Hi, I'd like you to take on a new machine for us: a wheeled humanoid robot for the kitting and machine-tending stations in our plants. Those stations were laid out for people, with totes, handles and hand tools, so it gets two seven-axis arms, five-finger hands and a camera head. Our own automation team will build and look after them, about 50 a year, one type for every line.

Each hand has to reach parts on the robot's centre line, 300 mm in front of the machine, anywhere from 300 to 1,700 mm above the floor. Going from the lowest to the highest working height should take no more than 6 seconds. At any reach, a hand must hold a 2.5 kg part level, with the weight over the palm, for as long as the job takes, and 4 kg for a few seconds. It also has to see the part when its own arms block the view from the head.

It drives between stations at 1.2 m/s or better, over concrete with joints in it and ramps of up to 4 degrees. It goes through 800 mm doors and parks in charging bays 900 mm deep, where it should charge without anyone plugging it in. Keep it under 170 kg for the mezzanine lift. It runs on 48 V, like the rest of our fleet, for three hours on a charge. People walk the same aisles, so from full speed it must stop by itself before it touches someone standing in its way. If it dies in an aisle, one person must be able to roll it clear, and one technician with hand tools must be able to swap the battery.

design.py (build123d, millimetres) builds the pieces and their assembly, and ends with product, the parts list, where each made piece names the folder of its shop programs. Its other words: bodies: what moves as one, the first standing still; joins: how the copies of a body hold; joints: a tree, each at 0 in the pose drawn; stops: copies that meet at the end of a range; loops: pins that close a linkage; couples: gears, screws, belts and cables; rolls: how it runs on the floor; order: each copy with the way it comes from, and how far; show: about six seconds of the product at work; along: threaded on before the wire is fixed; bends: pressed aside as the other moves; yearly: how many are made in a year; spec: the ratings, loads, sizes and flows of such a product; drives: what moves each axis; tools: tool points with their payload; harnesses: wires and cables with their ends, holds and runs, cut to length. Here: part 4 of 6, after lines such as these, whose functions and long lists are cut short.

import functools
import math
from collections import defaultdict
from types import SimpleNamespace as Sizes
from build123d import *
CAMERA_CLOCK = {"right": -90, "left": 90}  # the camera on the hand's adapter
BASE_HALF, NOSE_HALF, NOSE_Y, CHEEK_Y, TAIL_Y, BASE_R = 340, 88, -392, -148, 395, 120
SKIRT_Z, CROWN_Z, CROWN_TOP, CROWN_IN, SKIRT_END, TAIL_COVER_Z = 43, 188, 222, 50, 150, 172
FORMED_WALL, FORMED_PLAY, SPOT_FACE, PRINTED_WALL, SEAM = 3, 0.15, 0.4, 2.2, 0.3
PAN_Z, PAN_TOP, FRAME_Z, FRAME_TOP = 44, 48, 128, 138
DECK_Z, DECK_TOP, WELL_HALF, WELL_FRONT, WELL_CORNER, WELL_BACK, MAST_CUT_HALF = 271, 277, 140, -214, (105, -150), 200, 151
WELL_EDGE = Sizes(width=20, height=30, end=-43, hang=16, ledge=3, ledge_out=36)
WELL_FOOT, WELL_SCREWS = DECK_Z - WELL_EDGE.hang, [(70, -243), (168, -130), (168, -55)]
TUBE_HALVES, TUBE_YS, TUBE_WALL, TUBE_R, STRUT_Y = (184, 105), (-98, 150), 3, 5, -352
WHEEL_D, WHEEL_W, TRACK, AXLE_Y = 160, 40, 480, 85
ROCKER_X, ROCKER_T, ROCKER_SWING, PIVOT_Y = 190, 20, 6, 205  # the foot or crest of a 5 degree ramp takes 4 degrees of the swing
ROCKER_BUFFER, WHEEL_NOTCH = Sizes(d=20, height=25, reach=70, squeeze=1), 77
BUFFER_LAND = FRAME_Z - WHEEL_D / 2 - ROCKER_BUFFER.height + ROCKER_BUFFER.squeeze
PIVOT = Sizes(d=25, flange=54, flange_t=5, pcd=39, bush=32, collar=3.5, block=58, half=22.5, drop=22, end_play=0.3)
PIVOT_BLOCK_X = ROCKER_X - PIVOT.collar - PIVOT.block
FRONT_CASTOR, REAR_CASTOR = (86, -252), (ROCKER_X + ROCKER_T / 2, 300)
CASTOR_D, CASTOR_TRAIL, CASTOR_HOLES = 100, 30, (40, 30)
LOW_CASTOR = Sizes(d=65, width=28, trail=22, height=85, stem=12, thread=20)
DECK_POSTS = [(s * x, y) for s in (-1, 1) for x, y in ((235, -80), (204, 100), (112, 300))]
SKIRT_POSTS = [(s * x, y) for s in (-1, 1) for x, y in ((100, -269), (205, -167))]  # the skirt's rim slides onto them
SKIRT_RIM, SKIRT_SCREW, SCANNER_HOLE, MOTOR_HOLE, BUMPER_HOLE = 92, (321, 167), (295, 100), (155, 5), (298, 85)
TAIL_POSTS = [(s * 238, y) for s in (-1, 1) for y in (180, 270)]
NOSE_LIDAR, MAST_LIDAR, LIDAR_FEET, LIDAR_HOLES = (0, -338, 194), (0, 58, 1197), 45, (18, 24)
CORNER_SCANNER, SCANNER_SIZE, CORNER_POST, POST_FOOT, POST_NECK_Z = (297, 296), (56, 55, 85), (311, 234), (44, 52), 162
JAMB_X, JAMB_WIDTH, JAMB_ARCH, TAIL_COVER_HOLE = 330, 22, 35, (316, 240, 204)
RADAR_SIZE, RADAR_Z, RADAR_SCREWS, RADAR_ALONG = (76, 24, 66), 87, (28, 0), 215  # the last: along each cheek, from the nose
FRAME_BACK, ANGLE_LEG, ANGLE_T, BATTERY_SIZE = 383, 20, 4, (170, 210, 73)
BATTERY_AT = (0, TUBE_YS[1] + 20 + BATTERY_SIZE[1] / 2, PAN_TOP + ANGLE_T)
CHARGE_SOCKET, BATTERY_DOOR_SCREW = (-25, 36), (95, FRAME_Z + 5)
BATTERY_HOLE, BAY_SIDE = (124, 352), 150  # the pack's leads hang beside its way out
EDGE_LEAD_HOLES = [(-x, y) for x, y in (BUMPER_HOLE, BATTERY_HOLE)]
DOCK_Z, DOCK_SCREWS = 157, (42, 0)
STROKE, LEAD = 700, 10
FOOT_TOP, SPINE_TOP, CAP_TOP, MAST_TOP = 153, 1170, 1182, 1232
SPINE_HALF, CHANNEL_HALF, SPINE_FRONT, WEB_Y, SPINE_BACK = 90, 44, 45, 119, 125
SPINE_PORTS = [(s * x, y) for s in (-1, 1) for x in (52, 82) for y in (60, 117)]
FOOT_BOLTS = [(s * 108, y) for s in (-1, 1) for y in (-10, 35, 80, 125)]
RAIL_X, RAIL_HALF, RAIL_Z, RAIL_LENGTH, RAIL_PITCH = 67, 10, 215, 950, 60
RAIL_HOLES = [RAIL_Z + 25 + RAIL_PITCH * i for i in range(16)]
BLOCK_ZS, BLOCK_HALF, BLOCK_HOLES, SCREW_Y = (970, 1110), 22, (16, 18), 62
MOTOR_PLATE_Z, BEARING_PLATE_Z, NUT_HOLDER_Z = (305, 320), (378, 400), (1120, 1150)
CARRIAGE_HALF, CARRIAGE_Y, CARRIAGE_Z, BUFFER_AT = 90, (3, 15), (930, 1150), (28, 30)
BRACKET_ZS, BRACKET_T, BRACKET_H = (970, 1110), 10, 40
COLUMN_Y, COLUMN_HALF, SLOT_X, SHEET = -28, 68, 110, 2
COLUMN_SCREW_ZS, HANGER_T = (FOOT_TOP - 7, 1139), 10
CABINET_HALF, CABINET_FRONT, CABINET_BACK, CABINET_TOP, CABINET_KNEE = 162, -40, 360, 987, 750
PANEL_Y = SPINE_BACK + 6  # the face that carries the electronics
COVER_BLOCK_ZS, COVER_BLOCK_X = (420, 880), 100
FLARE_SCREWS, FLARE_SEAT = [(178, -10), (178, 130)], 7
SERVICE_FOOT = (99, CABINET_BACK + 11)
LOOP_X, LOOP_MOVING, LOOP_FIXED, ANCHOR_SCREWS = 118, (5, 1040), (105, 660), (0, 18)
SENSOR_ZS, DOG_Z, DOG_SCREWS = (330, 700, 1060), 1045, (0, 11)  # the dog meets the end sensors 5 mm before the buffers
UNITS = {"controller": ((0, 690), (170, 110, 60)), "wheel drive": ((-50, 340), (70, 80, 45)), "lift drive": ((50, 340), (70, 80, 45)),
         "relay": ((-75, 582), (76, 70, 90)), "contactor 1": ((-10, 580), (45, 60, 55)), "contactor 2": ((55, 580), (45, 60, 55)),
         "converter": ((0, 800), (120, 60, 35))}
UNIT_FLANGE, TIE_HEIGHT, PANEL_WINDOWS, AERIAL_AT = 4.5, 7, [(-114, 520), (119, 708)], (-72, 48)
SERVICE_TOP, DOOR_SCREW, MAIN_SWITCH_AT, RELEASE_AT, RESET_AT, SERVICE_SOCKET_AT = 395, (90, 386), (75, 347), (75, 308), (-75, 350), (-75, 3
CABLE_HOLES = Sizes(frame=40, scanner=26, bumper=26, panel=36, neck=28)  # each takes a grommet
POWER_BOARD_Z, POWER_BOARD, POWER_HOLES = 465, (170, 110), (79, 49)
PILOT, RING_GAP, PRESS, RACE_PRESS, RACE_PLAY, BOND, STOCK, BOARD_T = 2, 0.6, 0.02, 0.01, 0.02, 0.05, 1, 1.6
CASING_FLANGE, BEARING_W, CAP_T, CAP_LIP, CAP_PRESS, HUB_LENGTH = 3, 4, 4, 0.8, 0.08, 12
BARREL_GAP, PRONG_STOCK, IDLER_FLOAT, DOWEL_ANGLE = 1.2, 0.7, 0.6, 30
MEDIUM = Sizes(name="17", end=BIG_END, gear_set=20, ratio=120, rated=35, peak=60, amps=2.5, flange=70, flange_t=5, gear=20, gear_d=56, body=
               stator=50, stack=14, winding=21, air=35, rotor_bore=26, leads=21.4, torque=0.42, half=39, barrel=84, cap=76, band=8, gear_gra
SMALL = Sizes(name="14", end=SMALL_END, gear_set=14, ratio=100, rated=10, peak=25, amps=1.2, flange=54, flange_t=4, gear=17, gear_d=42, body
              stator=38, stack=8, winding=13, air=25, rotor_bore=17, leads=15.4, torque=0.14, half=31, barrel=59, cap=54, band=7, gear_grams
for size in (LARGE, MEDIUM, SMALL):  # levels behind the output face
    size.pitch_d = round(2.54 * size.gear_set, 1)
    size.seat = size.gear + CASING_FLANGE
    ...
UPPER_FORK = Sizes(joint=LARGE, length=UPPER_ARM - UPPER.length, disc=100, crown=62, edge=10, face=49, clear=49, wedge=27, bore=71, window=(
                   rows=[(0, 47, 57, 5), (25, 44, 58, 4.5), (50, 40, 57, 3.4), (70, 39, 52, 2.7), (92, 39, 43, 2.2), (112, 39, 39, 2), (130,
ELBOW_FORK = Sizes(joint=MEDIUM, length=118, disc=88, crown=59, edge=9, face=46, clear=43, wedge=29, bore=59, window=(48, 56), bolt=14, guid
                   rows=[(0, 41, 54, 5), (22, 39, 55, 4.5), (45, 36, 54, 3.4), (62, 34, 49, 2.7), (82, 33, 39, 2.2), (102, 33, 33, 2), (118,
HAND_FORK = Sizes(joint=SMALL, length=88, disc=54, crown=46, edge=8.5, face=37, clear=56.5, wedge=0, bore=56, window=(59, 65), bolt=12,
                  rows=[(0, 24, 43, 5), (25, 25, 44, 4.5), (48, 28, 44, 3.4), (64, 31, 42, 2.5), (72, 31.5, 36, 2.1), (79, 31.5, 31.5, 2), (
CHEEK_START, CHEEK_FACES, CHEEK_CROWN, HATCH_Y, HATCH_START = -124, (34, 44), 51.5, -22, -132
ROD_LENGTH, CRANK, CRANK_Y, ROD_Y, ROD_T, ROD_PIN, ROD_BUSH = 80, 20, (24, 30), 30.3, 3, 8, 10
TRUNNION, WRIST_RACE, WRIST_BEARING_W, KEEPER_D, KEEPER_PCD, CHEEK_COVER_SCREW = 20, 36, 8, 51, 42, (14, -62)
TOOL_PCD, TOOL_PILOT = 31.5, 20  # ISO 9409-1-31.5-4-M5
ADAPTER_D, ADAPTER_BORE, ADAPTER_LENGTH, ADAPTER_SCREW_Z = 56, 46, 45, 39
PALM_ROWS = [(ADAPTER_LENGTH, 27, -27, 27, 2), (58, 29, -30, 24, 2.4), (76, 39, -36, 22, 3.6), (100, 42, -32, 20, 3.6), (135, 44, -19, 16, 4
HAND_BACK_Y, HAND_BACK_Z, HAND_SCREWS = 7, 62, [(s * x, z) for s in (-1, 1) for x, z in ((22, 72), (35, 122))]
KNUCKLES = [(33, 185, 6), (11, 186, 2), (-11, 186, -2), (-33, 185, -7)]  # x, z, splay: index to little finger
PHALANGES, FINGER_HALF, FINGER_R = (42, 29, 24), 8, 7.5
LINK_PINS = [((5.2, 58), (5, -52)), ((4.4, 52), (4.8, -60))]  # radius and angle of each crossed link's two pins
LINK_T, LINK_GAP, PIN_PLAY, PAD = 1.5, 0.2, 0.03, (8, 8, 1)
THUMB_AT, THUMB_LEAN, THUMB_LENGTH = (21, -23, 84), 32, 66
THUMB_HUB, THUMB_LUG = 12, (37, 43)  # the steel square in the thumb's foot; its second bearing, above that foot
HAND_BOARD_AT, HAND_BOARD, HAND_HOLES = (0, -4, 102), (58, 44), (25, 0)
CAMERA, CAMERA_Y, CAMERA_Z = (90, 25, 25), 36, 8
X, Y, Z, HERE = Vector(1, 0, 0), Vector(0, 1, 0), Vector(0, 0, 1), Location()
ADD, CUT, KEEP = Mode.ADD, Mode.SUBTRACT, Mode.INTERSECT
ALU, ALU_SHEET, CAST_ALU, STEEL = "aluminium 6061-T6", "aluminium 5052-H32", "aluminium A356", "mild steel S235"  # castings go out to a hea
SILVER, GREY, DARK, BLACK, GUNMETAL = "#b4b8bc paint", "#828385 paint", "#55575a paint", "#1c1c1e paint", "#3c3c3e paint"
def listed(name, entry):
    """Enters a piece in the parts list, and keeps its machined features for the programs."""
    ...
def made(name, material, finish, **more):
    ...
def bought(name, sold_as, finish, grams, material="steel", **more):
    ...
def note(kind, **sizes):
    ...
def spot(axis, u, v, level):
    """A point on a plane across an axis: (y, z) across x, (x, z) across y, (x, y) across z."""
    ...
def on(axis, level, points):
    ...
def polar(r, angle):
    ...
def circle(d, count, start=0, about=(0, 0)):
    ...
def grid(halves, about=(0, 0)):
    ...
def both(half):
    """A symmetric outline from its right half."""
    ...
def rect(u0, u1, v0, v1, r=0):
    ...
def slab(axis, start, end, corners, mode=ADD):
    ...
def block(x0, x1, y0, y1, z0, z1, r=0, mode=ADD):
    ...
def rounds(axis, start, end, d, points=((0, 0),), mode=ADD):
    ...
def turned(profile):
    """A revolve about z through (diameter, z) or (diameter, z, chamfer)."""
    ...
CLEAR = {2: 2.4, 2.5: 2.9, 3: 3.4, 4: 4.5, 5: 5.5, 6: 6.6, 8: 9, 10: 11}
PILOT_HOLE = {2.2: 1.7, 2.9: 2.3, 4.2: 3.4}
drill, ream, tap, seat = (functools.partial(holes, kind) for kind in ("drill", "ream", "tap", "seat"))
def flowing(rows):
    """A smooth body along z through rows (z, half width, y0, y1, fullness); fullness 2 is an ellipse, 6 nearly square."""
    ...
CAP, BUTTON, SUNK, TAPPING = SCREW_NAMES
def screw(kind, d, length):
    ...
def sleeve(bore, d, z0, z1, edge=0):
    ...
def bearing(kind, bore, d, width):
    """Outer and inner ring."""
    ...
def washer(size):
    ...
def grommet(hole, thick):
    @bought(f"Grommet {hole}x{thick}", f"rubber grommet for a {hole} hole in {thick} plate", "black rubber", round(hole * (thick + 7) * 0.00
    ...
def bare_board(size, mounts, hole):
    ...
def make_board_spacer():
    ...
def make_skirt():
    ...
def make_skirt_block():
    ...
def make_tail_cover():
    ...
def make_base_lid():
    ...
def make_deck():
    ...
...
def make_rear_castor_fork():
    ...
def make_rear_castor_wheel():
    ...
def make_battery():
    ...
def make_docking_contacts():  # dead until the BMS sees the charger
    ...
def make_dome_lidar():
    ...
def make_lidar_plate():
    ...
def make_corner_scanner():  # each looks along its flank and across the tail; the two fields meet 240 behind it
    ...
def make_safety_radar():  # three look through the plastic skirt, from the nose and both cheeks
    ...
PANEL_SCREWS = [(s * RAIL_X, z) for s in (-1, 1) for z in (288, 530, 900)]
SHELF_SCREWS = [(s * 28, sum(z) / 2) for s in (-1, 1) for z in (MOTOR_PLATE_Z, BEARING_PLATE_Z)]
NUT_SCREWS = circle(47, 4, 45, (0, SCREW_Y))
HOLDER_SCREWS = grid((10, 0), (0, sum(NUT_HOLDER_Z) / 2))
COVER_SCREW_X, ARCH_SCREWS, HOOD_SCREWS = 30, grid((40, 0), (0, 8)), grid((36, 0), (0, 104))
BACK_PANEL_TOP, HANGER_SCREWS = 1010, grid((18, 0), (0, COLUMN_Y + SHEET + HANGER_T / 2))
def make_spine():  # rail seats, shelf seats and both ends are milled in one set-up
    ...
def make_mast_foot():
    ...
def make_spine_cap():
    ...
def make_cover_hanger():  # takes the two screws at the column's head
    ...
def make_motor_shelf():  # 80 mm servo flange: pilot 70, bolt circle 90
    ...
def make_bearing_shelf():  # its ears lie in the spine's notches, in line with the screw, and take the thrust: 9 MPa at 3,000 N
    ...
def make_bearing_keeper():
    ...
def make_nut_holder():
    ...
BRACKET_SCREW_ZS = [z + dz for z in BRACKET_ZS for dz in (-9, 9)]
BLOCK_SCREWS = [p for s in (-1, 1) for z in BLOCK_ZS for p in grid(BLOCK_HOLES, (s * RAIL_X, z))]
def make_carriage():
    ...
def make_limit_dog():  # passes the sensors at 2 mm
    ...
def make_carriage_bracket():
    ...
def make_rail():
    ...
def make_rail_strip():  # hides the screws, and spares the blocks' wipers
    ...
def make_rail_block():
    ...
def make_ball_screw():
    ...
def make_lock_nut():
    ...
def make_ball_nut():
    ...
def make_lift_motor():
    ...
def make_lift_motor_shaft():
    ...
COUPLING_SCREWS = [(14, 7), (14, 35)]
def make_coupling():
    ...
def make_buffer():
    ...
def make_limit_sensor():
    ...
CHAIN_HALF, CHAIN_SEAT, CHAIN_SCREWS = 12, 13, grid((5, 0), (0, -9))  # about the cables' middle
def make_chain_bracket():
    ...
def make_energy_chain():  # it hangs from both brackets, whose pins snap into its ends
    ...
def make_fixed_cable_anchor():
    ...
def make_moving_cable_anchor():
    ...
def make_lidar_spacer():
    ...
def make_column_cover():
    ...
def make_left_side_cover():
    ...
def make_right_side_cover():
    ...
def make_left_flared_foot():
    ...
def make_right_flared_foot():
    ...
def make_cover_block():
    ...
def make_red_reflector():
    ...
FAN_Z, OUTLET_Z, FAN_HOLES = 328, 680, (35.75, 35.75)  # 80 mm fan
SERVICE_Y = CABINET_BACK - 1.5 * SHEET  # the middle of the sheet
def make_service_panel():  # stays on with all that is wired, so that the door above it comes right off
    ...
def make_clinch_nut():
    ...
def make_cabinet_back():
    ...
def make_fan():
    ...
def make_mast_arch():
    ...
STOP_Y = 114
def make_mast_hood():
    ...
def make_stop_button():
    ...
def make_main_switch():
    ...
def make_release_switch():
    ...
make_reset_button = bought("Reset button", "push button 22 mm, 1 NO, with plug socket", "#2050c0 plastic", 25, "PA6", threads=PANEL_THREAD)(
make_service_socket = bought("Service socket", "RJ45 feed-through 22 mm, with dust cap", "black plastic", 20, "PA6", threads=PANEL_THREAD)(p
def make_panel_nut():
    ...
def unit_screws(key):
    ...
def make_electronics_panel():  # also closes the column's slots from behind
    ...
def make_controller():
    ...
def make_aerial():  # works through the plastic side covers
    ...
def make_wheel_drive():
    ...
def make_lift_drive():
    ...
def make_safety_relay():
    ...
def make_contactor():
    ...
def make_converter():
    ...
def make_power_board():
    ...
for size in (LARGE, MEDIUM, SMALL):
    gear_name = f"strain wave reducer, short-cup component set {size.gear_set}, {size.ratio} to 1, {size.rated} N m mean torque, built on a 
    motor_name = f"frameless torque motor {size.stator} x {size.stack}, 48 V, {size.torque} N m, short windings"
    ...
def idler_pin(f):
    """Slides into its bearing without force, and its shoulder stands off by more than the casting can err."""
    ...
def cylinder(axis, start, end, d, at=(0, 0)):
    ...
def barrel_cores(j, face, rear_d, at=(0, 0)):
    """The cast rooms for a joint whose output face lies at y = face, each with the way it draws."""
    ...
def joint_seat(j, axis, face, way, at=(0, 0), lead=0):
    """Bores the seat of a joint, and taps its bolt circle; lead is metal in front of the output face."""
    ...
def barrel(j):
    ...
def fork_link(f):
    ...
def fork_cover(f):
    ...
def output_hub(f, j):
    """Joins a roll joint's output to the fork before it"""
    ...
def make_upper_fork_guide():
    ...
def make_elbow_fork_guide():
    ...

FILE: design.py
@made("Wrist rod", "alloy steel 42CrMo4", "#b01414 paint")
def make_wrist_rod():
    """Bowed, so that it clears the wrist's trunnion at both ends of the swing. Quenched and tempered plate: 120 MPa in the bow at rated torque, 300 at peak."""
    end, eye = -ROD_LENGTH, [(-1.4, -10.5, 8), (7.5, -4.4, 7.4), (7.5, 7.5, 7.4), (-7, 7.5, 7.4), (-8.6, -8, 20)]
    with BuildPart() as part:
        slab("y", 0, ROD_T, [*eye, *((x, end - z, r) for x, z, r in reversed(eye))])
        ream(on("y", ROD_T, [(0, 0), (0, end)]), -Y, ROD_BUSH, ROD_T)
    return part.part


@bought("Rod bush", "self-lubricating aluminium bronze sleeve 8 x 10 x 3", "bronze", 0.7, "bronze")
def make_rod_bush():  # tight on its pin; the steel eye turns on it, at 17 MPa under rated torque
    return sleeve(ROD_PIN - PRESS, ROD_BUSH - 0.04, 0, ROD_T)


PIN_TOP = ROD_Y + ROD_T + 0.2


def cross_stubs():
    """The trunnion and the rods' pins, as cast."""
    return [cylinder("z", -CHEEK_FACES[1], -20, TRUNNION + 2 * STOCK), *(cylinder("z", -PIN_TOP, -20, ROD_PIN + STOCK, (0, y)) for y in (-CRANK, CRANK))]


def cross_cores():
    bore = cylinder("z", -100, -15, 14) - Solid.make_box(20, 20, 20, Plane((-10, SMALL.half - SMALL.seat - SMALL.band, -30)))
    round_pin = Solid.make_box(12, 2 * CRANK + 16, 100 - CRANK_Y[1], Plane((-6, -CRANK - 8, -100))) - cross_stubs()
    return [*barrel_cores(SMALL, SMALL.half, SMALL.cap - 2 * STOCK), (bore + round_pin, "-Z")]


def cross_casting():
    with BuildPart() as part:
        barrel(SMALL)
        add(cross_stubs())
        slab("z", -CRANK_Y[1], -20, rect(-6, 6, -CRANK - 6, CRANK + 6, 5.9))
        for core, _ in cross_cores():
            add(core, mode=CUT)
    return part.part


@made("Wrist cross", CAST_ALU, SILVER)
def make_wrist_cross():
    casting = cross_casting()
    with BuildPart() as part:
        add(casting)
        joint_seat(SMALL, "y", SMALL.half, -1, lead=-BARREL_GAP)
        seat([(0, -SMALL.half, 0)], Y, SMALL.cap, CAP_T)
        for y, top, d, length in ((0, CHEEK_FACES[1], TRUNNION + RACE_PRESS, WRIST_BEARING_W), *((y, PIN_TOP, ROD_PIN, PIN_TOP - CRANK_Y[1]) for y in (-CRANK, CRANK))):
            note("spigot", at=Vector(0, y, -top), way=Z, d=d, depth=length)
            add(cylinder("z", -top, length - top, d + 3, (0, y)) - cylinder("z", -top, length - top, d, (0, y)), mode=CUT)
        tap([(0, 0, -CHEEK_FACES[1])], Z, 16, 7.5, blind=True)  # the thread ends short of the shoulder
    return part.part


@functools.cache
def dowel(d, length):
    return listed(f"Dowel {d}x{length}", {"bought": f"ISO2338 {d}x{length}"})(lambda: sleeve(0, d, 0, length, 0.3))


@made("Upper fork", CAST_ALU, SILVER)
def make_upper_fork():
    return fork_link(UPPER_FORK)


@made("Elbow fork", CAST_ALU, SILVER)
def make_elbow_fork():
    return fork_link(ELBOW_FORK)


@made("Hand fork", CAST_ALU, SILVER)
def make_hand_fork():
    return fork_link(HAND_FORK)


@made("Upper fork cover", "PA12", SILVER)
def make_upper_fork_cover():
    return fork_cover(UPPER_FORK)


@made("Elbow fork cover", "PA12", SILVER)
def make_elbow_fork_cover():
    return fork_cover(ELBOW_FORK)


@made("Hand fork cover", "PA12", SILVER)
def make_hand_fork_cover():
    return fork_cover(HAND_FORK)


@made("Upper fork pin", "stainless steel 303", "stainless steel")
def make_upper_fork_pin():
    return idler_pin(UPPER_FORK)


@made("Elbow fork pin", "stainless steel 303", "stainless steel")
def make_elbow_fork_pin():
    return idler_pin(ELBOW_FORK)


@made("Hand fork pin", "stainless steel 303", "stainless steel")
def make_hand_fork_pin():
    return idler_pin(HAND_FORK)


@made("Upper fork hub", ALU, "aluminium")
def make_upper_fork_hub():
    return output_hub(UPPER_FORK, MEDIUM)


@made("Elbow fork hub", ALU, "aluminium")
def make_elbow_fork_hub():
    return output_hub(ELBOW_FORK, SMALL)


vars(UPPER_FORK).update(make=make_upper_fork, make_cover=make_upper_fork_cover, make_pin=make_upper_fork_pin, make_hub=make_upper_fork_hub, make_guide=make_upper_fork_guide)
vars(ELBOW_FORK).update(make=make_elbow_fork, make_cover=make_elbow_fork_cover, make_pin=make_elbow_fork_pin, make_hub=make_elbow_fork_hub, make_guide=make_elbow_fork_guide)
vars(HAND_FORK).update(make=make_hand_fork, make_cover=make_hand_fork_cover, make_pin=make_hand_fork_pin)


# ======== Hands. A finger runs along z from its knuckle, and curls about x toward -y ========
FINGER_MOTOR = "micro worm gear bus servo 12 V 6 W, brushless, self-locking, 1.2 N m, 2 N m peak, with angle sensor on the output and current sensing"
FINGER_DRIVE = (1.2, 2, 85)
MOTOR_BOX, MOTOR_SCREW_ZS, MOTOR_FLOOR = (-8, 8, -7, 7, -52, -12), (-20, -44), 2.5
LAP, DRIVE_SQUARE = -2, 4  # where the gear head meets the first segment's cheek, and the square on its shaft


def link_pin(joint, end):
    """A link pin's (y, z) from the pivot that it circles."""
    z, y = polar(*LINK_PINS[joint][end])
    return y, z


@bought("Finger motor", FINGER_MOTOR, "dark grey", 38)
def make_finger_motor():
    with BuildPart() as part:
        block(*MOTOR_BOX, 2)
        slab("x", LAP, FINGER_HALF, both([(7, -12), (7, 7, 6.9)]))
        rounds("x", LAP, 4, 6.1, mode=CUT)
        rounds("x", 1.5, FINGER_HALF, 2, [link_pin(0, 0)], CUT)
        tap([(0, -7, z) for z in MOTOR_SCREW_ZS], Y, 2, 14)
    return part.part


def square(across, r=0):
    return rect(-across / 2, across / 2, -across / 2, across / 2, r)


@bought("Finger motor shaft", FINGER_MOTOR, "bright steel", 2)
def make_finger_motor_shaft():
    with BuildPart() as part:
        rounds("x", LAP, 3.9, 6)
        slab("x", -FINGER_HALF, LAP, square(DRIVE_SQUARE - 2 * BOND, 0.5))
    return part.part


def finger_body(start, end, half, tip=False):
    slab("z", start, end, rect(-FINGER_HALF, FINGER_HALF, -half, half, 4))
    slab("x", -9, 9, [(9, start), (-3, start), (-9, start + 6), *([(-9, end, 9), (7, end, 4.5)] if tip else [(-9, end - 6), (-3, end), (9, end)])], KEEP)


def finger_cheek(x0, x1, z, r, way):
    slab("x", x0, x1, both([(3.5, z + way * 12), (4.5, z + way * 4)]))
    rounds("x", x0, x1, 2 * r, [(0, z)])


def cheek_hole(side, d, z, place=(0, 0), tool=ream, **more):
    tool([(side * FINGER_HALF, place[0], z + place[1])], X * -side, d, FINGER_HALF, **more)


def proximal_casting():
    with BuildPart() as part:
        finger_body(8.5, PHALANGES[0] - 8, FINGER_R)
        finger_cheek(-FINGER_HALF, LAP - 0.3, 0, FINGER_R, 1)
        finger_cheek(-FINGER_HALF, -0.15, PHALANGES[0], 7, -1)
    return part.part


@made("Proximal phalanx", CAST_ALU, GUNMETAL)
def make_proximal_phalanx():
    casting = proximal_casting()
    with BuildPart() as part:
        add(casting)
        cheek_hole(-1, DRIVE_SQUARE + 0.2, 0, tool=drill)  # the broach's pilot
        slab("x", -FINGER_HALF, 0, square(DRIVE_SQUARE), CUT)
        cheek_hole(-1, 3, PHALANGES[0])
        cheek_hole(-1, 2, PHALANGES[0], link_pin(1, 0))
    return part.part


def middle_casting():
    with BuildPart() as part:
        finger_body(8, PHALANGES[1] - 7.5, 7)
        finger_cheek(0.15, FINGER_HALF, 0, 7, 1)
        finger_cheek(0.15, FINGER_HALF, PHALANGES[1], 6.8, -1)
    return part.part


@made("Middle phalanx", CAST_ALU, GUNMETAL)
def make_middle_phalanx():
    casting = middle_casting()
    with BuildPart() as part:
        add(casting)
        cheek_hole(1, 3, 0, sink=5.4)
        cheek_hole(1, 3, PHALANGES[1])
        cheek_hole(1, 2, 0, link_pin(0, 1))
    return part.part


FINGER_TIP, THUMB_TIP = Sizes(length=PHALANGES[2] + 2, side=-1, joint=1), Sizes(length=PHALANGES[2] + 3, side=1, joint=0)


def tip_casting(t):
    with BuildPart() as part:
        finger_body(7.8, t.length, 6.5, tip=True)
        slab("y", -9, 9, both([(8.5, 0), (8.5, t.length, 7.5)]), KEEP)
        finger_cheek(t.side * 0.15, t.side * FINGER_HALF, 0, 6.8, 1)
    return part.part


def finger_tip(t):
    casting = tip_casting(t)
    with BuildPart() as part:
        add(casting)
        cheek_hole(t.side, 3, 0, sink=5.4)
        cheek_hole(t.side, 2, 0, link_pin(t.joint, 1))
    return part.part


@made("Finger tip", CAST_ALU, "#2a2a2c paint")
def make_finger_tip():
    return finger_tip(FINGER_TIP)


@made("Thumb tip", CAST_ALU, "#2a2a2c paint")
def make_thumb_tip():
    return finger_tip(THUMB_TIP)


@made("Finger pad", "rubber EPDM", "black rubber")
def make_finger_pad():
    with BuildPart() as part:
        slab("y", -PAD[2], 0, rect(-PAD[0] / 2, PAD[0] / 2, 0, PAD[1], 2))
    return part.part


def link_length(joint):
    (y0, z0), (y1, z1) = link_pin(joint, 0), link_pin(joint, 1)
    return math.hypot(y1 - y0, PHALANGES[joint] + z1 - z0)


def finger_link(joint):
    eyes, half = [(0, 0), (0, link_length(joint))], LINK_T / 2
    with BuildPart() as part:
        block(-half, half, -1.6, 1.6, 0, eyes[1][1])
        rounds("x", -half, half, 5, eyes)
        ream(on("x", half, eyes), -X, 2, LINK_T)
    return part.part


@made("Long finger link", "stainless steel 304", "stainless steel")
def make_long_finger_link():
    return finger_link(0)


@made("Short finger link", "stainless steel 304", "stainless steel")
def make_short_finger_link():
    return finger_link(1)


@bought("Link pin", "hardened grooved pin with flat head 2 x 8", "stainless steel", 0.2)
def make_link_pin():
    with BuildPart() as part:
        turned([(0, -8), (2 + PRESS, -8, 0.2), (2 + PRESS, -2), (2 - PIN_PLAY, -2), (2 - PIN_PLAY, 0), (3.6, 0), (3.6, 0.8, 0.4), (0, 0.8)])
    return part.part


@bought("Finger pivot", "half-length grooved pin with countersunk head 3 x 16", "stainless steel", 1)
def make_finger_pivot():
    with BuildPart() as part:
        turned([(0, -16), (3 + PRESS, -16, 0.3), (3 + PRESS, -8.2), (3 - PIN_PLAY, -8.2), (3 - PIN_PLAY, -1.1), (5.2, 0), (0, 0)])
    return part.part


THUMB_KNUCKLE = Pos(0, 0, 6) * Rot(THUMB_LEAN, 0, 0) * Pos(0, 0, THUMB_LENGTH) * Rot(0, 0, 180)


@made("Thumb base", "PA12", "#3c3c3e plastic")
def make_thumb_base():
    """Swings about z between its motor's shaft and a pin in the palm, and holds the thumb's own motor."""
    (x0, x1, y0, y1, z0, z1), top = MOTOR_BOX, THUMB_LUG[0] - SEAM
    with BuildPart() as part:
        add(THUMB_KNUCKLE * block(x0 - 3, x1 + 3, y0 - 3, y1 + 3, -THUMB_LENGTH, z1 + 1, 6, Mode.PRIVATE))
        rounds("z", SEAM, 10, 23)
        block(-6, 6, -16, 6, top - 10, top, 5.9)
        add(THUMB_KNUCKLE * block(x0 - 0.1, x1 + 0.1, y0 - 0.1, y1, z0, 0, mode=Mode.PRIVATE), mode=CUT)
        add(THUMB_KNUCKLE * block(-4, 4, y0 - 4, 4, z0 - 8, z0, 1, Mode.PRIVATE), mode=CUT)  # the motor's leads
        add(THUMB_KNUCKLE * cylinder("y", 0, 12, CLEAR[2], (0, MOTOR_SCREW_ZS[0])), mode=CUT)
        slab("z", 0, SEAM + 6, square(THUMB_HUB + 2 * BOND), CUT)
        rounds("z", top - 10, top, 4, mode=CUT)
    return part.part


@made("Thumb hub", "stainless steel 304", "stainless steel")
def make_thumb_hub():  # spreads the shaft's peak torque to 7 MPa in the plastic
    with BuildPart() as part:
        slab("z", 0, 6, square(THUMB_HUB, 1))
        drill([(0, 0, 6)], -Z, DRIVE_SQUARE + 0.2, 6)  # the broach's pilot
        slab("z", 0, 6, square(DRIVE_SQUARE), CUT)
    return part.part


@bought("Thumb bush", "sintered bronze bush 4 x 7 x 6", "bronze", 1, "sintered bronze")
def make_thumb_bush():
    return sleeve(4.06, 7 + 2 * PRESS, *THUMB_LUG, 0.3)


@bought("Thumb pivot", "grooved pin with flat head 4 x 16", "stainless steel", 2)
def make_thumb_pivot():
    with BuildPart() as part:
        turned([(0, -16), (4 + PRESS, -16, 0.4), (4 + PRESS, 0), (6.5, 0), (6.5, 1.2, 0.4), (0, 1.2)])
    return part.part


def knuckle(hand, finger):
    """hand is 1 for the right and -1 for the left."""
    x, z, splay = KNUCKLES[finger]
    return Pos(hand * x, 0, z) * Rot(0, hand * splay, 0)


def swing_motor_place(hand):
    x, y, z = THUMB_AT
    return Location(Plane((hand * x, y, z + LAP), x_dir=-Z, z_dir=X * hand))


def motor_screws(place, way):
    """Where the heads of a finger motor's two screws sit, on its side that looks along way."""
    return [(place * Pos(0, 0, z)).position + way * (MOTOR_BOX[3] + MOTOR_FLOOR) for z in MOTOR_SCREW_ZS]


def palm(hand):
    x0, x1, y0, y1, z0, z1 = MOTOR_BOX
    (_, board_y, board_z), (wide, long), heel = HAND_BOARD_AT, HAND_BOARD, THUMB_AT[2]
    posts, swing, axis, (lug, lug_top) = grid(HAND_HOLES, (0, board_z)), swing_motor_place(hand), [(hand * THUMB_AT[0], THUMB_AT[1])], (heel + z for z in THUMB_LUG)
    with BuildPart() as part:
        add(flowing(PALM_ROWS))
        rounds("z", ADAPTER_LENGTH - 12, ADAPTER_LENGTH + 1, ADAPTER_BORE - 0.2)
        block(-60, 60, HAND_BACK_Y, 40, HAND_BACK_Z, 200, mode=CUT)
        add(slab("z", heel, 200, [(hand * 6, -50), (hand * 6, y0 - MOTOR_FLOOR, 10), (hand * 60, y0 - MOTOR_FLOOR), (hand * 60, -50)], Mode.PRIVATE)
            & slab("y", -60, 0, [(0, heel), (0, lug), (hand * 28, lug), (hand * 60, lug + 48), (hand * 60, heel)], Mode.PRIVATE), mode=CUT)  # the thumb swings here
        slab("z", lug, lug_top, [(hand * (THUMB_AT[0] + x), THUMB_AT[1] + y, r) for x, y, r in ((6.5, 10, 0), (6.5, -6.5, 6.4), (-4, -6.5, 6.4), (-14, 10, 0))])  # its second bearing
        rounds("z", lug, lug_top + 20, 7, axis, CUT)
        slab("y", board_y - 3, 10, rect(-wide / 2 - 1, wide / 2 + 1, board_z - long / 2 - 1, 131, 1), CUT)
        rounds("z", 0, 56, 28, mode=CUT)
        block(-13, 13, -11, 9, 50, board_z - long / 2, 3, CUT)
        places = [knuckle(hand, finger) for finger in range(4)]
        for place in places:
            add([place * block(*sides, y0, 10, *ends, mode=Mode.PRIVATE) for sides, ends in (((x0 - 0.1, x1 + 0.1), (z0 - 0.1, z1 + 0.1)), ((LAP - 0.1, x1 + 0.1), (z1, 0)), ((-4, 4), (z0 - 8, z0)))], mode=CUT)
        add(swing * block(x0 - 0.2, x1, y0 - 0.1, y1 + 0.1, z0 - 0.1, 30, mode=Mode.PRIVATE), mode=CUT)  # the swing motor slides in from the thumb's side
        block(-hand * 26, -hand * 4, THUMB_AT[1], 0, heel + 4, heel + 18, 2, CUT)  # the thumb motors' leads
        block(hand * 7, hand * 15, -16, 0, lug - 4, board_z + long / 2 + 7, 2, CUT)
        for place in (swing, *places):
            drill(motor_screws(place, -Y), Y, CLEAR[2], MOTOR_FLOOR)
            drill(motor_screws(place, -Y), -Y, 4.4, 15)
        rounds("y", board_y - 4, board_y, 5.4, posts)
        rounds("y", board_y - 6, board_y, PILOT_HOLE[2.2], posts, CUT)
        rounds("y", HAND_BACK_Y - 8, HAND_BACK_Y, PILOT_HOLE[2.2], HAND_SCREWS, CUT)
        for x, y in circle(ADAPTER_BORE, 4, 45):
            add(Solid.make_cylinder(PILOT_HOLE[2.9] / 2, 12, Plane((x, y, ADAPTER_SCREW_Z), z_dir=(-x, -y, 0))), mode=CUT)
    return part.part


@made("Right palm", "PA12", "#3c3c3e plastic")
def make_right_palm():
    return palm(1)


@made("Left palm", "PA12", "#3c3c3e plastic")
def make_left_palm():
    return palm(-1)


@made("Hand back", "PA12", DARK)
def make_hand_back():
    with BuildPart() as part:
        add(flowing(PALM_ROWS))
        block(-60, 60, HAND_BACK_Y, 40, HAND_BACK_Z + SEAM, 200, mode=KEEP)
        slab("y", HAND_BACK_Y, 12.5, rect(-27, 27, 79, 130, 6), CUT)
        rounds("y", 0, 40, 2.6, HAND_SCREWS, CUT)
        rounds("y", HAND_BACK_Y + 3, 40, 4.8, HAND_SCREWS, CUT)
    return part.part


@made("Hand board", "FR4", "green")
def make_hand_board():
    return bare_board(HAND_BOARD, HAND_HOLES, 2.7)


BRACKET_ANGLE, BRACKET_SCREW_Z = 35, 22


@made("Hand adapter", ALU, "dark grey anodised aluminium")
def make_hand_adapter():  # fits ISO 9409-1-31.5-4-M5
    wall = (ADAPTER_D - ADAPTER_BORE) / 2 + 0.5
    with BuildPart() as part:
        turned([(14, -3), (TOOL_PILOT - 0.03, -3, 0.5), (TOOL_PILOT - 0.03, 0), (ADAPTER_D, 0, 0.5), (ADAPTER_D, ADAPTER_LENGTH, 0.8), (ADAPTER_BORE, ADAPTER_LENGTH, 0.5), (ADAPTER_BORE, 6), (14, 6)])
        drill(on("z", 0, circle(TOOL_PCD, 4, 45)), Z, CLEAR[5], 6)
        drill([(0, TOOL_PCD / 2, 0)], Z, 5.1, 6)
        radial = lambda angle, z: ([(*polar(ADAPTER_D / 2, angle), z)], -Vector(*polar(1, angle)))
        for angle in range(45, 360, 90):
            drill(*radial(angle, ADAPTER_SCREW_Z), CLEAR[3], wall)
        for clock in CAMERA_CLOCK.values():
            drill(*radial(clock + 90, BRACKET_SCREW_Z), 10, wall)
            for s in (-1, 1):
                tap(*radial(clock + 90 + s * BRACKET_ANGLE, BRACKET_SCREW_Z), 3, wall)
    return part.part


CAMERA_SCREWS = grid((22.5, 0), (0, CAMERA_Y + CAMERA[1] / 2))


@made("Camera bracket", "PA12", "#3c3c3e plastic")
def make_camera_bracket():
    with BuildPart() as part:
        slab("z", CAMERA_Z - 4, 30, both([(21, 16), (26, 22, 2), (15, CAMERA_Y, 2)]))
        slab("z", CAMERA_Z - 4, CAMERA_Z, both([(20, 20), (29, 40, 4), (29, CAMERA_Y + 19, 5)]))
        rounds("z", 0, 40, ADAPTER_D, mode=CUT)
        rounds("z", 0, CAMERA_Z, CLEAR[3], CAMERA_SCREWS, CUT)
        rounds("y", ADAPTER_BORE / 2 - 1.5, CAMERA_Y - 2, 9.8, [(0, BRACKET_SCREW_Z)])  # bushes the lead's hole in the adapter
        rounds("y", 0, 50, 7.8, [(0, BRACKET_SCREW_Z)], CUT)
        for s in (-1, 1):
            add((cylinder("y", 0, 50, CLEAR[3], (0, BRACKET_SCREW_Z)) + cylinder("y", 31, 50, 6.2, (0, BRACKET_SCREW_Z))).rotate(Axis.Z, s * BRACKET_ANGLE), mode=CUT)
    return part.part


@bought("Wrist camera", "stereo depth camera 90 x 25 x 25, 12 V 2 W, GMSL2 with power over its coax lead", "dark grey paint", 75, "aluminium")
def make_wrist_camera():
    wide, high, deep = CAMERA
    with BuildPart() as part:
        block(-wide / 2, wide / 2, CAMERA_Y, CAMERA_Y + high, CAMERA_Z, CAMERA_Z + deep, 6)
        rounds("z", CAMERA_Z + deep - 1, CAMERA_Z + deep, 9, [(x, CAMERA_Y + high / 2) for x in (-32, -16, 8, 32)], CUT)
        tap(on("z", CAMERA_Z, CAMERA_SCREWS), Z, 3, 5)
    return part.part


# ======== Where each copy sits, what moves, and the order of assembly ========
PLACES, BODIES, STEPS_OF = defaultdict(list), defaultdict(list, base=[]), {}
JOINS, JOINTS, COUPLES, LOOPS, BENDS, DRIVES, STOPS, TOOLS, WHEELS = ([] for _ in range(9))


def facing(at, way):
    return Location(Plane(Vector(at), z_dir=way))


class Bench:
    """A sub-assembly. Its pieces are given in its own frame, in the order in which they go together."""

    def __init__(self, name, frame=HERE, body="base"):
        self.name, self.frame, self.body, self.steps = name, frame, body, []

    def point(self, *p):
        return (self.frame * Pos(Vector(*p))).position

    def way(self, v):
        return self.point(v) - self.frame.position

    def copy(self, make, place=HERE, body=None):
        PLACES[make.name].append(self.frame * place)
        name = f"{make.name}-{len(PLACES[make.name])}"
        BODIES[body or self.body].append(name)
        return name

    def step(self, names, way, travel):
        self.steps.append({"put": names, "from": self.way(way), "travel": travel})
        STEPS_OF.update(dict.fromkeys(names, self.steps))
        return names

    def put(self, make, place=HERE, way=Z, travel=100, body=None, **joins):
        name = self.copy(make, place, body)
        JOINS.extend([name, other, how] for how, other in joins.items())
        return self.step([name], way, travel)[0]

    def several(self, make, places, way=Z, travel=100, **joins):
        names = [self.copy(make, place) for place in places]
        JOINS.extend([name, other, how] for name in names for how, other in joins.items())
        return self.step(names, way, travel)

    def unit(self, parts, place=HERE, way=Z, travel=100):
        """The parts (piece, body) or (piece, body, place) of one bought unit."""
        return self.step([self.copy(make, place * (own[0] if own else HERE), body) for make, body, *own in parts], way, travel)

    def screws(self, kind, d, length, points, way, body=None):
        return self.step([self.copy(screw(kind, d, length), facing(p, way), body) for p in points], way, length + 2)

    def by_path(self, *moves):
        """The last step comes in by these moves, listed from its place outward."""
        self.steps[-1] = {"put": self.steps[-1]["put"], "path": [self.way(move) for move in moves]}

    def mount(self, other, way=Z, travel=150):
        self.steps.append({"group": other.name, "steps": other.steps})
        self.step(["@" + other.name], way, travel)

    def hinge(self, name, parent, at, axis, moves=None, **more):
        JOINTS.append({"name": name, "type": "hinge", "on": parent, "moves": moves or name, "at": self.point(at), "axis": self.way(axis), **more})


def drive(joint, by, rated, peak, speed, brake=True):
    DRIVES.append({"joint": joint, "by": by, "rated": rated, "peak": peak, "speed": speed, "brake": brake})


ORIGIN, ROBOT = Vector(), Bench("robot")


def lay_castor(bench, name, at, parts, trail, d):
    fork, wheel, axle = f"{name} castor swivel", f"{name} castor wheel", Vector(0, trail, d / 2)
    names = bench.unit([(parts[0], None), (parts[1], fork), (parts[2], wheel, facing(axle, X))], Pos(*at), -Z, 150)
    bench.hinge(fork, bench.body, (*at, d + 10), Z)
    bench.hinge(wheel, fork, axle + (*at, 0), X)
    WHEELS.append([wheel, names[2]])


def strut_places():
    """Behind the left cheek, the nose and the right cheek."""
    slope = math.degrees(math.atan2(CHEEK_Y - NOSE_Y, BASE_HALF - NOSE_HALF))
    x, y = polar(RADAR_ALONG, slope)
    return [Pos(s * (NOSE_HALF + x), NOSE_Y + abs(s) * y, 0) * Rot(0, 0, s * slope) * Pos(0, -NOSE_Y, 0) for s in (1, 0, -1)]


def lay_frame():
    frame = Bench("frame")  # MIG welded
    plate = frame.put(make_frame_plate)
    spacers = [frame.put(make, Pos(0, y, 0), -Z, weld=plate) for make, y in zip((make_cross_tube, make_rear_cross_tube), TUBE_YS)]
    spacers += frame.several(make_nose_strut, strut_places(), -Z, weld=plate)
    pan = frame.put(make_floor_pan, way=-Z)
    JOINS.extend([pan, spacer, "weld"] for spacer in spacers)
    for make, points in ((make_deck_post, DECK_POSTS), (make_cover_post, SKIRT_POSTS + TAIL_POSTS), (make_lidar_post, grid((LIDAR_FEET, 0), NOSE_LIDAR))):
        frame.several(make, [Pos(p) for p in on("z", FRAME_TOP, points)], weld=plate)
    frame.several(make_battery_rail, [Pos(s * (BATTERY_SIZE[0] / 2 + ANGLE_T + 0.5), BATTERY_AT[1], PAN_TOP) * Rot(0, 0, 90 + 90 * s) for s in (-1, 1)], Y, 250, weld=pan)
    frame.put(make_tail_panel, travel=250, weld=pan)
    frame.several(make_recess_jamb, [Pos(s * JAMB_X, 0, 0) for s in (-1, 1)], travel=250, weld=pan)
    frame.put(make_tail_rail, way=-Z, weld=pan)
    ROBOT.mount(frame)
    ROBOT.several(grommet(CABLE_HOLES.frame, FRAME_TOP - FRAME_Z), [Pos(p) for p in on("z", FRAME_Z, both([MOTOR_HOLE, BATTERY_HOLE]))], Z, 20)
    ROBOT.several(grommet(CABLE_HOLES.scanner, SHEET), [facing(p, -Y) for p in on("y", SKIRT_END, both([SCANNER_HOLE]))], Y, 20)
    ROBOT.several(grommet(CABLE_HOLES.bumper, PAN_TOP - PAN_Z), [Pos(p) for p in on("z", PAN_Z, EDGE_LEAD_HOLES)], Z, 20)
    ROBOT.put(make_docking_contacts, Pos(0, FRAME_BACK + SHEET, DOCK_Z), Y)
    ROBOT.screws(BUTTON, 4, 8, on("y", FRAME_BACK, grid(DOCK_SCREWS, (0, DOCK_Z))), -Y)
    for side, s in SIDES.items():
        at = (s * FRONT_CASTOR[0], FRONT_CASTOR[1])
        lay_castor(ROBOT, f"{side} front", at, (make_castor_plate, make_castor_fork, make_castor_wheel), CASTOR_TRAIL, CASTOR_D)
        ROBOT.screws(CAP, 8, 12, on("z", FRAME_Z - 4, grid(CASTOR_HOLES, at)), -Z)


def lay_wheel(side, s):
    rocker, wheel, out, z, x = f"{side} rocker", f"{side} wheel", X * s, WHEEL_D / 2, s * (ROCKER_X + ROCKER_T / 2)
    axle = lambda reach, y=AXLE_Y: Location(Plane((s * reach, y, z), x_dir=Y, z_dir=out))
    face, pin_end = ROCKER_X + ROCKER_T, ROCKER_X + ROCKER_T - PIVOT_LENGTH
    unit = Bench(f"{side} wheel unit", body=rocker)
    arm = unit.put(make_rocker, Pos(x, PIVOT_Y, z))
    buffers = unit.several(make_rocker_buffer, [Pos(p) for p in on("z", z + BUFFER_LAND, grid((0, ROCKER_BUFFER.reach), (x, PIVOT_Y)))], Z, 30)
    BENDS.extend([name, "Frame plate-1"] for name in buffers)
    unit.put(make_pivot_pin, axle(face, PIVOT_Y), out)
    unit.screws(SUNK, 6, 20, on("x", s * (face + PIVOT.flange_t), circle(PIVOT.pcd, 4, 45, (PIVOT_Y, z))), out)
    pivot = Bench(f"{side} pivot", Pos(s * (PIVOT_BLOCK_X + PIVOT.block / 2), PIVOT_Y, z))
    housing = pivot.put(make_pivot_block)
    for way in (X, -X):
        pivot.put(make_pivot_bush, facing(way * PIVOT.block / 2, way), way, press=housing)
    unit.mount(pivot, -out)
    unit.put(make_pivot_washer, axle(pin_end - 3, PIVOT_Y), -out)
    unit.screws(CAP, 8, 16, [(s * (pin_end - 3), PIVOT_Y, z)], -out)
    motor = unit.unit([(make_wheel_motor, None), (make_wheel_motor_shaft, wheel)], axle(ROCKER_X), -out)
    unit.screws(CAP, 5, 30, on("x", s * face, circle(70, 4, 45, (AXLE_Y, z))), out)
    WHEELS.append([wheel, unit.put(make_drive_wheel, axle((TRACK - WHEEL_W) / 2), out, body=wheel)])
    unit.put(make_wheel_washer, axle((TRACK + WHEEL_W) / 2), out, body=wheel)
    unit.screws(CAP, 5, 16, [(s * ((TRACK + WHEEL_W) / 2 + 2), AXLE_Y, z)], out, wheel)
    pivot.hinge(rocker, "base", ORIGIN, X, range=[-ROCKER_SWING, ROCKER_SWING], holds_by="load")  # it follows the floor
    unit.hinge(wheel, rocker, (x, AXLE_Y, z), X)
    lay_castor(unit, f"{side} rear", (x, REAR_CASTOR[1]), (make_rear_castor_head, make_rear_castor_fork, make_rear_castor_wheel), LOW_CASTOR.trail, LOW_CASTOR.d)
    ROBOT.mount(unit, -Z, 200)
    ROBOT.screws(CAP, 8, 25, [(s * u, v, FRAME_TOP) for u, v in PIVOT_BOLTS], Z)
    STOPS.extend({"joint": rocker, "at": at, "between": [arm, "Frame plate-1"]} for at in (-ROCKER_SWING, ROCKER_SWING))
    drive(wheel, motor, 17, 30, 1075)

def lay_lidar(name, at, bench, length):
    lidar = Bench(name, Pos(at))
    lidar.put(make_lidar_plate, Pos(0, 0, -3))
    lidar.put(make_dome_lidar)
    lidar.screws(CAP, 3, 8, on("z", -3, grid(LIDAR_HOLES)), -Z)
    bench.mount(lidar)
    bench.screws(CAP, 4, length, on("z", at[2], grid((LIDAR_FEET, 0), at)), Z)


def lay_lift():
    lift, axis = Bench("lift column"), lambda z: Pos(0, SCREW_Y, z)
    lift.put(make_spine)
    for s in (-1, 1):
        rail, *blocks = lift.unit([(make_rail, None), *((make_rail_block, "torso", Pos(0, 0, z)) for z in BLOCK_ZS)], Pos(s * RAIL_X, SPINE_FRONT, 0), -Y)
        for levels in (RAIL_HOLES[:-4], RAIL_HOLES[-4:]):
            lift.screws(CAP, 5, 18, [(s * RAIL_X, SPINE_FRONT - 9, z) for z in levels], -Y)
        lift.steps[-1]["aside"] = {name: -Z * 4 * RAIL_PITCH for name in blocks}  # the blocks are run down off the last holes
        lift.put(make_rail_strip, Pos(s * RAIL_X, SPINE_FRONT, 0), Z, RAIL_LENGTH + 20, glue=rail)
    spindle = Bench("lift spindle")
    spindle.put(make_bearing_shelf)
    outer, inner = bearing("paired angular contact bearing", 15, 32, 18)
    spindle.unit([(outer, None), (inner, "lift screw")], axis(BEARING_PLATE_Z[1] - 18))
    spindle.put(make_bearing_keeper, axis(BEARING_PLATE_Z[1]))
    spindle.screws(BUTTON, 4, 10, on("z", BEARING_PLATE_Z[1] + 2, circle(42, 2, 0, (0, SCREW_Y))), Z)
    low = spindle.several(make_buffer, [Pos(p) for p in on("z", BEARING_PLATE_Z[1], both([BUFFER_AT]))])
    nut = Bench("screw and nut", body="torso")
    ball_screw, ball_nut = nut.unit([(make_ball_screw, "lift screw"), (make_ball_nut, None, Pos(0, 0, NUT_HOLDER_Z[1]))], axis(0))
    holder = nut.put(make_nut_holder, way=-Z, travel=850)
    nut.screws(CAP, 6, 20, on("z", NUT_HOLDER_Z[1] + 10, NUT_SCREWS), Z)
    spindle.mount(nut)
    spindle.put(make_lock_nut, axis(BEARING_PLATE_Z[1] - 18), -Z, body="lift screw")
    coupling = spindle.put(make_coupling, axis(MOTOR_PLATE_Z[1] + 3), -Z, body="lift screw", clamp=ball_screw)
    servo = Bench("lift servo")
    servo.put(make_motor_shelf)
    motor = servo.unit([(make_lift_motor, None), (make_lift_motor_shaft, "lift screw")], axis(MOTOR_PLATE_Z[0]), -Z)
    servo.screws(CAP, 5, 25, on("z", MOTOR_PLATE_Z[1], circle(90, 4, 45, (0, SCREW_Y))), Z)
    JOINS.append([coupling, motor[1], "clamp"])
    spindle.mount(servo, -Z)
    spindle.screws(CAP, 4, 16, [(6, SCREW_Y - y, MOTOR_PLATE_Z[1] + 3 + z) for y, z in COUPLING_SCREWS], X, "lift screw")
    lift.mount(spindle, -Y)
    lift.screws(SUNK, 6, 20, on("y", SPINE_BACK, SHELF_SCREWS), Y)
    cap = Bench("column head")
    plate = cap.put(make_spine_cap)
    high = cap.several(make_buffer, [facing(p, -Z) for p in on("z", SPINE_TOP, both([BUFFER_AT]))], -Z)
    lift.mount(cap)
    lift.screws(SUNK, 6, 25, on("z", CAP_TOP, SPINE_PORTS[2:4] + SPINE_PORTS[6:]), Z)
    outer, inner = bearing("ball bearing", 15, 32, 9)
    rings = lift.unit([(outer, None), (inner, "lift screw")], axis(SPINE_TOP + 1))
    JOINS.extend([[rings[0], plate, "press"], [rings[1], ball_screw, "press"]])
    lift.put(make_mast_foot, way=-Z)
    lift.screws(SUNK, 8, 35, on("z", FRAME_TOP, SPINE_PORTS), -Z)
    lift.put(make_carriage, way=-Y, body="torso")
    lift.step([lift.copy(washer(5), facing(p, -Y), "torso") for p in on("y", CARRIAGE_Y[0], BLOCK_SCREWS)], -Y, 10)
    lift.screws(CAP, 5, 18, on("y", CARRIAGE_Y[0] - 1, BLOCK_SCREWS), -Y, "torso")
    lift.screws(CAP, 8, 25, on("y", CARRIAGE_Y[0], HOLDER_SCREWS), -Y, "torso")
    for s in (-1, 1):
        lift.step([lift.copy(make_carriage_bracket, Pos(s * (CARRIAGE_HALF + BRACKET_T / 2), 0, z), "torso") for z in BRACKET_ZS], X * s, 60)
        lift.screws(CAP, 6, 20, [(s * (CARRIAGE_HALF + BRACKET_T), sum(CARRIAGE_Y) / 2, z) for z in BRACKET_SCREW_ZS], X * s, "torso")
    for make, y, (cable_y, z), turn, body in ((make_fixed_cable_anchor, 85, LOOP_FIXED, 180, "base"), (make_moving_cable_anchor, sum(CARRIAGE_Y) / 2, LOOP_MOVING, 0, "torso")):
        end = Bench("", Pos(LOOP_X, cable_y, z) * Rot(0, 0, turn), body)
        end.steps = lift.steps
        anchor = lift.put(make, Pos(SPINE_HALF, 0, z), X, body=body)
        lift.screws(CAP, 4, 12, on("x", SPINE_HALF + 5, grid(ANCHOR_SCREWS, (y, z))), X, body)
        chain_end = [anchor, lift.put(make_chain_bracket, end.frame, X, 40, body), *end.screws(BUTTON, 3, 10, on("y", CHAIN_SEAT + 6, CHAIN_SCREWS), Y)]
    lift.put(make_energy_chain, Pos(LOOP_X, 0, 0), -Z, 20, snap="Chain bracket-1")
    BENDS.extend(["Energy chain-1", name] for name in chain_end)  # the moving end rolls the bend along
    lift.put(make_limit_dog, Pos(-CARRIAGE_HALF, 0, DOG_Z), -X, body="torso")
    lift.screws(CAP, 4, 16, on("x", -CARRIAGE_HALF - 10, grid(DOG_SCREWS, (sum(CARRIAGE_Y) / 2, DOG_Z))), -X, "torso")
    lift.several(make_limit_sensor, [Pos(-SPINE_HALF, 0, z) for z in SENSOR_ZS], -X)
    lift.screws(CAP, 3, 8, on("x", -SPINE_HALF - 3, [(y, z) for y in (76, 96) for z in SENSOR_ZS]), -X)
    lift.put(make_cover_hanger, way=-Y)
    lift.screws(CAP, 4, 20, on("z", CAP_TOP, HANGER_SCREWS), Z)
    lift.put(make_column_cover, way=-Y)
    lift.screws(BUTTON, 4, 10, [(s * COVER_SCREW_X, COLUMN_Y, z) for s in (-1, 1) for z in COLUMN_SCREW_ZS], -Y)
    lift.several(make_lidar_spacer, [Pos(p) for p in on("z", CAP_TOP, grid((LIDAR_FEET, 0), MAST_LIDAR))])
    lay_lidar("mast lidar", MAST_LIDAR, lift, 25)
    ROBOT.mount(lift, Z, 200)
    ROBOT.screws(CAP, 10, 25, on("z", FOOT_TOP, FOOT_BOLTS), Z)
    ROBOT.by_path(Z * 150)
    # The controller turns the lift round at the end sensors; the range is from buffer to buffer
    JOINTS.append({"name": "lift", "type": "slide", "on": "base", "moves": "torso", "at": [RAIL_X, SPINE_FRONT - 10, BLOCK_ZS[0]], "axis": Z, "range": [-STROKE, 0]})
    ROBOT.hinge("lift screw", "base", (0, SCREW_Y, BEARING_PLATE_Z[1]), Z)
    COUPLES.append({"follows": "lift screw", "drive": "lift", "ratio": -360 / LEAD, "between": [ball_screw, ball_nut], "unit": True})
    STOPS.extend([{"joint": "lift", "at": -STROKE, "between": [holder, low[0]]}, {"joint": "lift", "at": 0, "between": [holder, high[0]]}])
    drive("lift", motor, 1200, 3000, 150)


def lay_base_covers():
    lay_lidar("nose lidar", NOSE_LIDAR, ROBOT, 12)
    ROBOT.several(make_corner_scanner, [Pos(p) for p in on("z", PAN_TOP, both([CORNER_SCANNER]))])
    ROBOT.screws(CAP, 4, 10, on("z", PAN_Z, both(grid((0, 17), CORNER_SCANNER))), -Z)
    ROBOT.several(make_post_foot, [Pos(p) for p in on("z", PAN_TOP, both([CORNER_POST]))])
    ROBOT.several(make_corner_post, [Pos(p) for p in on("z", PAN_TOP + POST_FOOT[1], both([CORNER_POST]))])
    ROBOT.screws(CAP, 8, 70, on("z", PAN_Z, both([CORNER_POST])), -Z)
    for place in strut_places():
        strut = Bench("", place * Pos(0, STRUT_Y, RADAR_Z))
        strut.steps = ROBOT.steps
        strut.put(make_safety_radar, way=-Y)
        strut.screws(CAP, 4, 20, on("y", -15, grid(RADAR_SCREWS)), -Y)
    ROBOT.put(make_bumper_strip, way=-Z, glue="Floor pan-1")
    ROBOT.put(make_tail_edge, way=Y, glue="Tail rail-1")
    ROBOT.put(make_tail_cover, travel=1300)
    ROBOT.screws(BUTTON, 5, 12, on("z", CROWN_TOP - SPOT_FACE, TAIL_POSTS), Z)
    lid = ROBOT.put(make_base_lid, travel=1100)
    deck = Bench("deck")
    deck.put(make_deck, glue=lid)
    deck.several(make_ledge_spacer, [Pos(p) for p in on("z", WELL_FOOT, both(WELL_SCREWS))], -Z)
    ledge = deck.put(make_well_ledge, way=-Z)
    deck.screws(CAP, 6, 25, on("z", WELL_FOOT - WELL_EDGE.ledge, both(WELL_SCREWS)), -Z)
    ROBOT.mount(deck, Z, 1100)  # lid and deck go on over the mast, and stay on for all servicing
    ROBOT.put(make_well_edge, way=Z, travel=40, glue=ledge)
    ROBOT.screws(SUNK, 5, 16, on("z", DECK_TOP, DECK_POSTS), Z)


def lay_skirt_and_battery():
    """Last on and first off, each by two screws."""
    skirt, (x, z) = Bench("skirt"), SKIRT_SCREW
    shell = skirt.put(make_skirt)
    skirt.several(make_skirt_block, [Pos(s * x, SKIRT_END - SHEET - 20, z) * Rot(0, 0, 90 - 90 * s) for s in (-1, 1)], -Z, glue=shell)
    ROBOT.mount(skirt, -Y, 600)
    ROBOT.screws(TAPPING, 4.2, 16, on("y", SKIRT_END, both([SKIRT_SCREW])), Y)
    ROBOT.by_path(Y * 280)  # past the corner posts' necks
    pack = ROBOT.put(make_battery, Pos(BATTERY_AT), Y, 250)
    JOINS.extend([pack, f"Battery rail-{n}", "rests"] for n in (1, 2))
    door, y = Bench("battery door"), FRAME_BACK + SHEET
    plate = door.put(make_battery_door, Pos(0, y, 0))
    door.several(make_door_pad, [facing((CHARGE_SOCKET[0] + s * 38, y, FRAME_Z - 20), -Y) for s in (-1, 1)], -Y, glue=plate)
    ROBOT.mount(door, Y)
    ROBOT.screws(BUTTON, 4, 12, on("y", y + SHEET, both([BATTERY_DOOR_SCREW])), Y)


def lay_board(bench, make, place, mounts, length):
    """A board on four spacers."""
    points, out = [place * Pos(x, y, 0) for x, y in grid(mounts)], (place * Pos(Z)).position - place.position
    bench.several(make_board_spacer, points, out, 20)
    bench.put(make, place * Pos(0, 0, 6), out, 60)
    bench.screws(CAP, 3, length, [(p * Pos(0, 0, 6 + BOARD_T)).position for p in points], out)


def lay_electronics():
    ROBOT.put(make_electronics_panel, way=Y)
    ROBOT.screws(BUTTON, 4, 12, on("y", PANEL_Y, PANEL_SCREWS), Y)
    ROBOT.several(grommet(CABLE_HOLES.panel, PANEL_Y - SPINE_BACK), [facing(p, Y) for p in on("y", SPINE_BACK, PANEL_WINDOWS)], Y, 20)
    for key, make in zip(UNITS, (make_controller, make_wheel_drive, make_lift_drive, make_safety_relay, make_contactor, make_contactor, make_converter)):
        ROBOT.put(make, Pos(spot("y", *UNITS[key][0], PANEL_Y)), Y)
        ROBOT.screws(CAP, 4, 10, on("y", PANEL_Y + UNIT_FLANGE, unit_screws(key)), Y)
    panel, outside, inside = Bench("service panel"), SERVICE_Y + SHEET / 2, SERVICE_Y - SHEET / 2
    sheet = panel.put(make_service_panel)
    panel.several(make_clinch_nut, [facing(p, -Y) for p in on("y", inside, both([DOOR_SCREW]))], -Y, press=sheet)
    panel.put(make_fan, Pos(0, inside, FAN_Z), -Y)
    panel.screws(BUTTON, 4, 10, on("y", outside, grid(FAN_HOLES, (0, FAN_Z))), Y)
    for make, at in ((make_main_switch, MAIN_SWITCH_AT), (make_release_switch, RELEASE_AT), (make_reset_button, RESET_AT), (make_service_socket, SERVICE_SOCKET_AT)):
        panel.put(make, Pos(spot("y", *at, outside)), Y)
        panel.put(make_panel_nut, facing(spot("y", *at, inside), Y), -Y)
    ROBOT.mount(panel, Y)
    ROBOT.screws(BUTTON, 4, 8, on("z", DECK_TOP + SHEET, both([SERVICE_FOOT])), Z)
    ROBOT.put(make_aerial, Pos(AERIAL_AT[0], PANEL_Y + AERIAL_AT[1], UNITS["controller"][0][1] + UNITS["controller"][1][1] / 2))
    lay_board(ROBOT, make_power_board, Location(Plane((0, PANEL_Y, POWER_BOARD_Z), x_dir=-X, z_dir=Y)), POWER_HOLES, 12)


def lay_mast_covers():
    for s, make, foot in ((1, make_left_side_cover, make_left_flared_foot), (-1, make_right_side_cover, make_right_flared_foot)):
        side = Bench(make.name.lower())
        cover = side.put(make)
        side.put(foot, way=X * s, glue=cover)
        side.put(make_red_reflector, Pos(s * (CABINET_HALF + 1.5), 0, 0), X * s, glue=cover)
        side.several(make_cover_block, [Pos(s * COVER_BLOCK_X, PANEL_Y, z) * Rot(0, 90 - 90 * s, 0) for z in COVER_BLOCK_ZS], X * -s, glue=cover)
        ROBOT.mount(side, X * s)
        ROBOT.screws(CAP, 4, 12, [(s * x, y, DECK_TOP + FLARE_SEAT) for x, y in FLARE_SCREWS], Z)
        ROBOT.screws(CAP, 4, 10, [(s * COVER_BLOCK_X, PANEL_Y + 6, z) for z in COVER_BLOCK_ZS], Y)
    ROBOT.put(make_cabinet_back, way=Y, travel=300)
    ROBOT.screws(BUTTON, 4, 8, on("y", CABINET_BACK, both([DOOR_SCREW])), Y)
    ROBOT.screws(BUTTON, 4, 8, on("y", SPINE_BACK + SHEET, grid((RAIL_X, 0), (0, BACK_PANEL_TOP))), Y)
    ROBOT.put(make_mast_arch, travel=300)
    hood = Bench("hood")
    hood.put(make_mast_hood)
    hood.put(make_stop_button, Pos(0, STOP_Y, MAST_TOP))
    hood.put(make_panel_nut, Pos(0, STOP_Y, MAST_TOP - PRINTED_WALL), -Z, 30)
    ROBOT.mount(hood, Z, 350)
    ROBOT.screws(CAP, 4, 40, on("z", CAP_TOP + 32, ARCH_SCREWS + HOOD_SCREWS), Z)
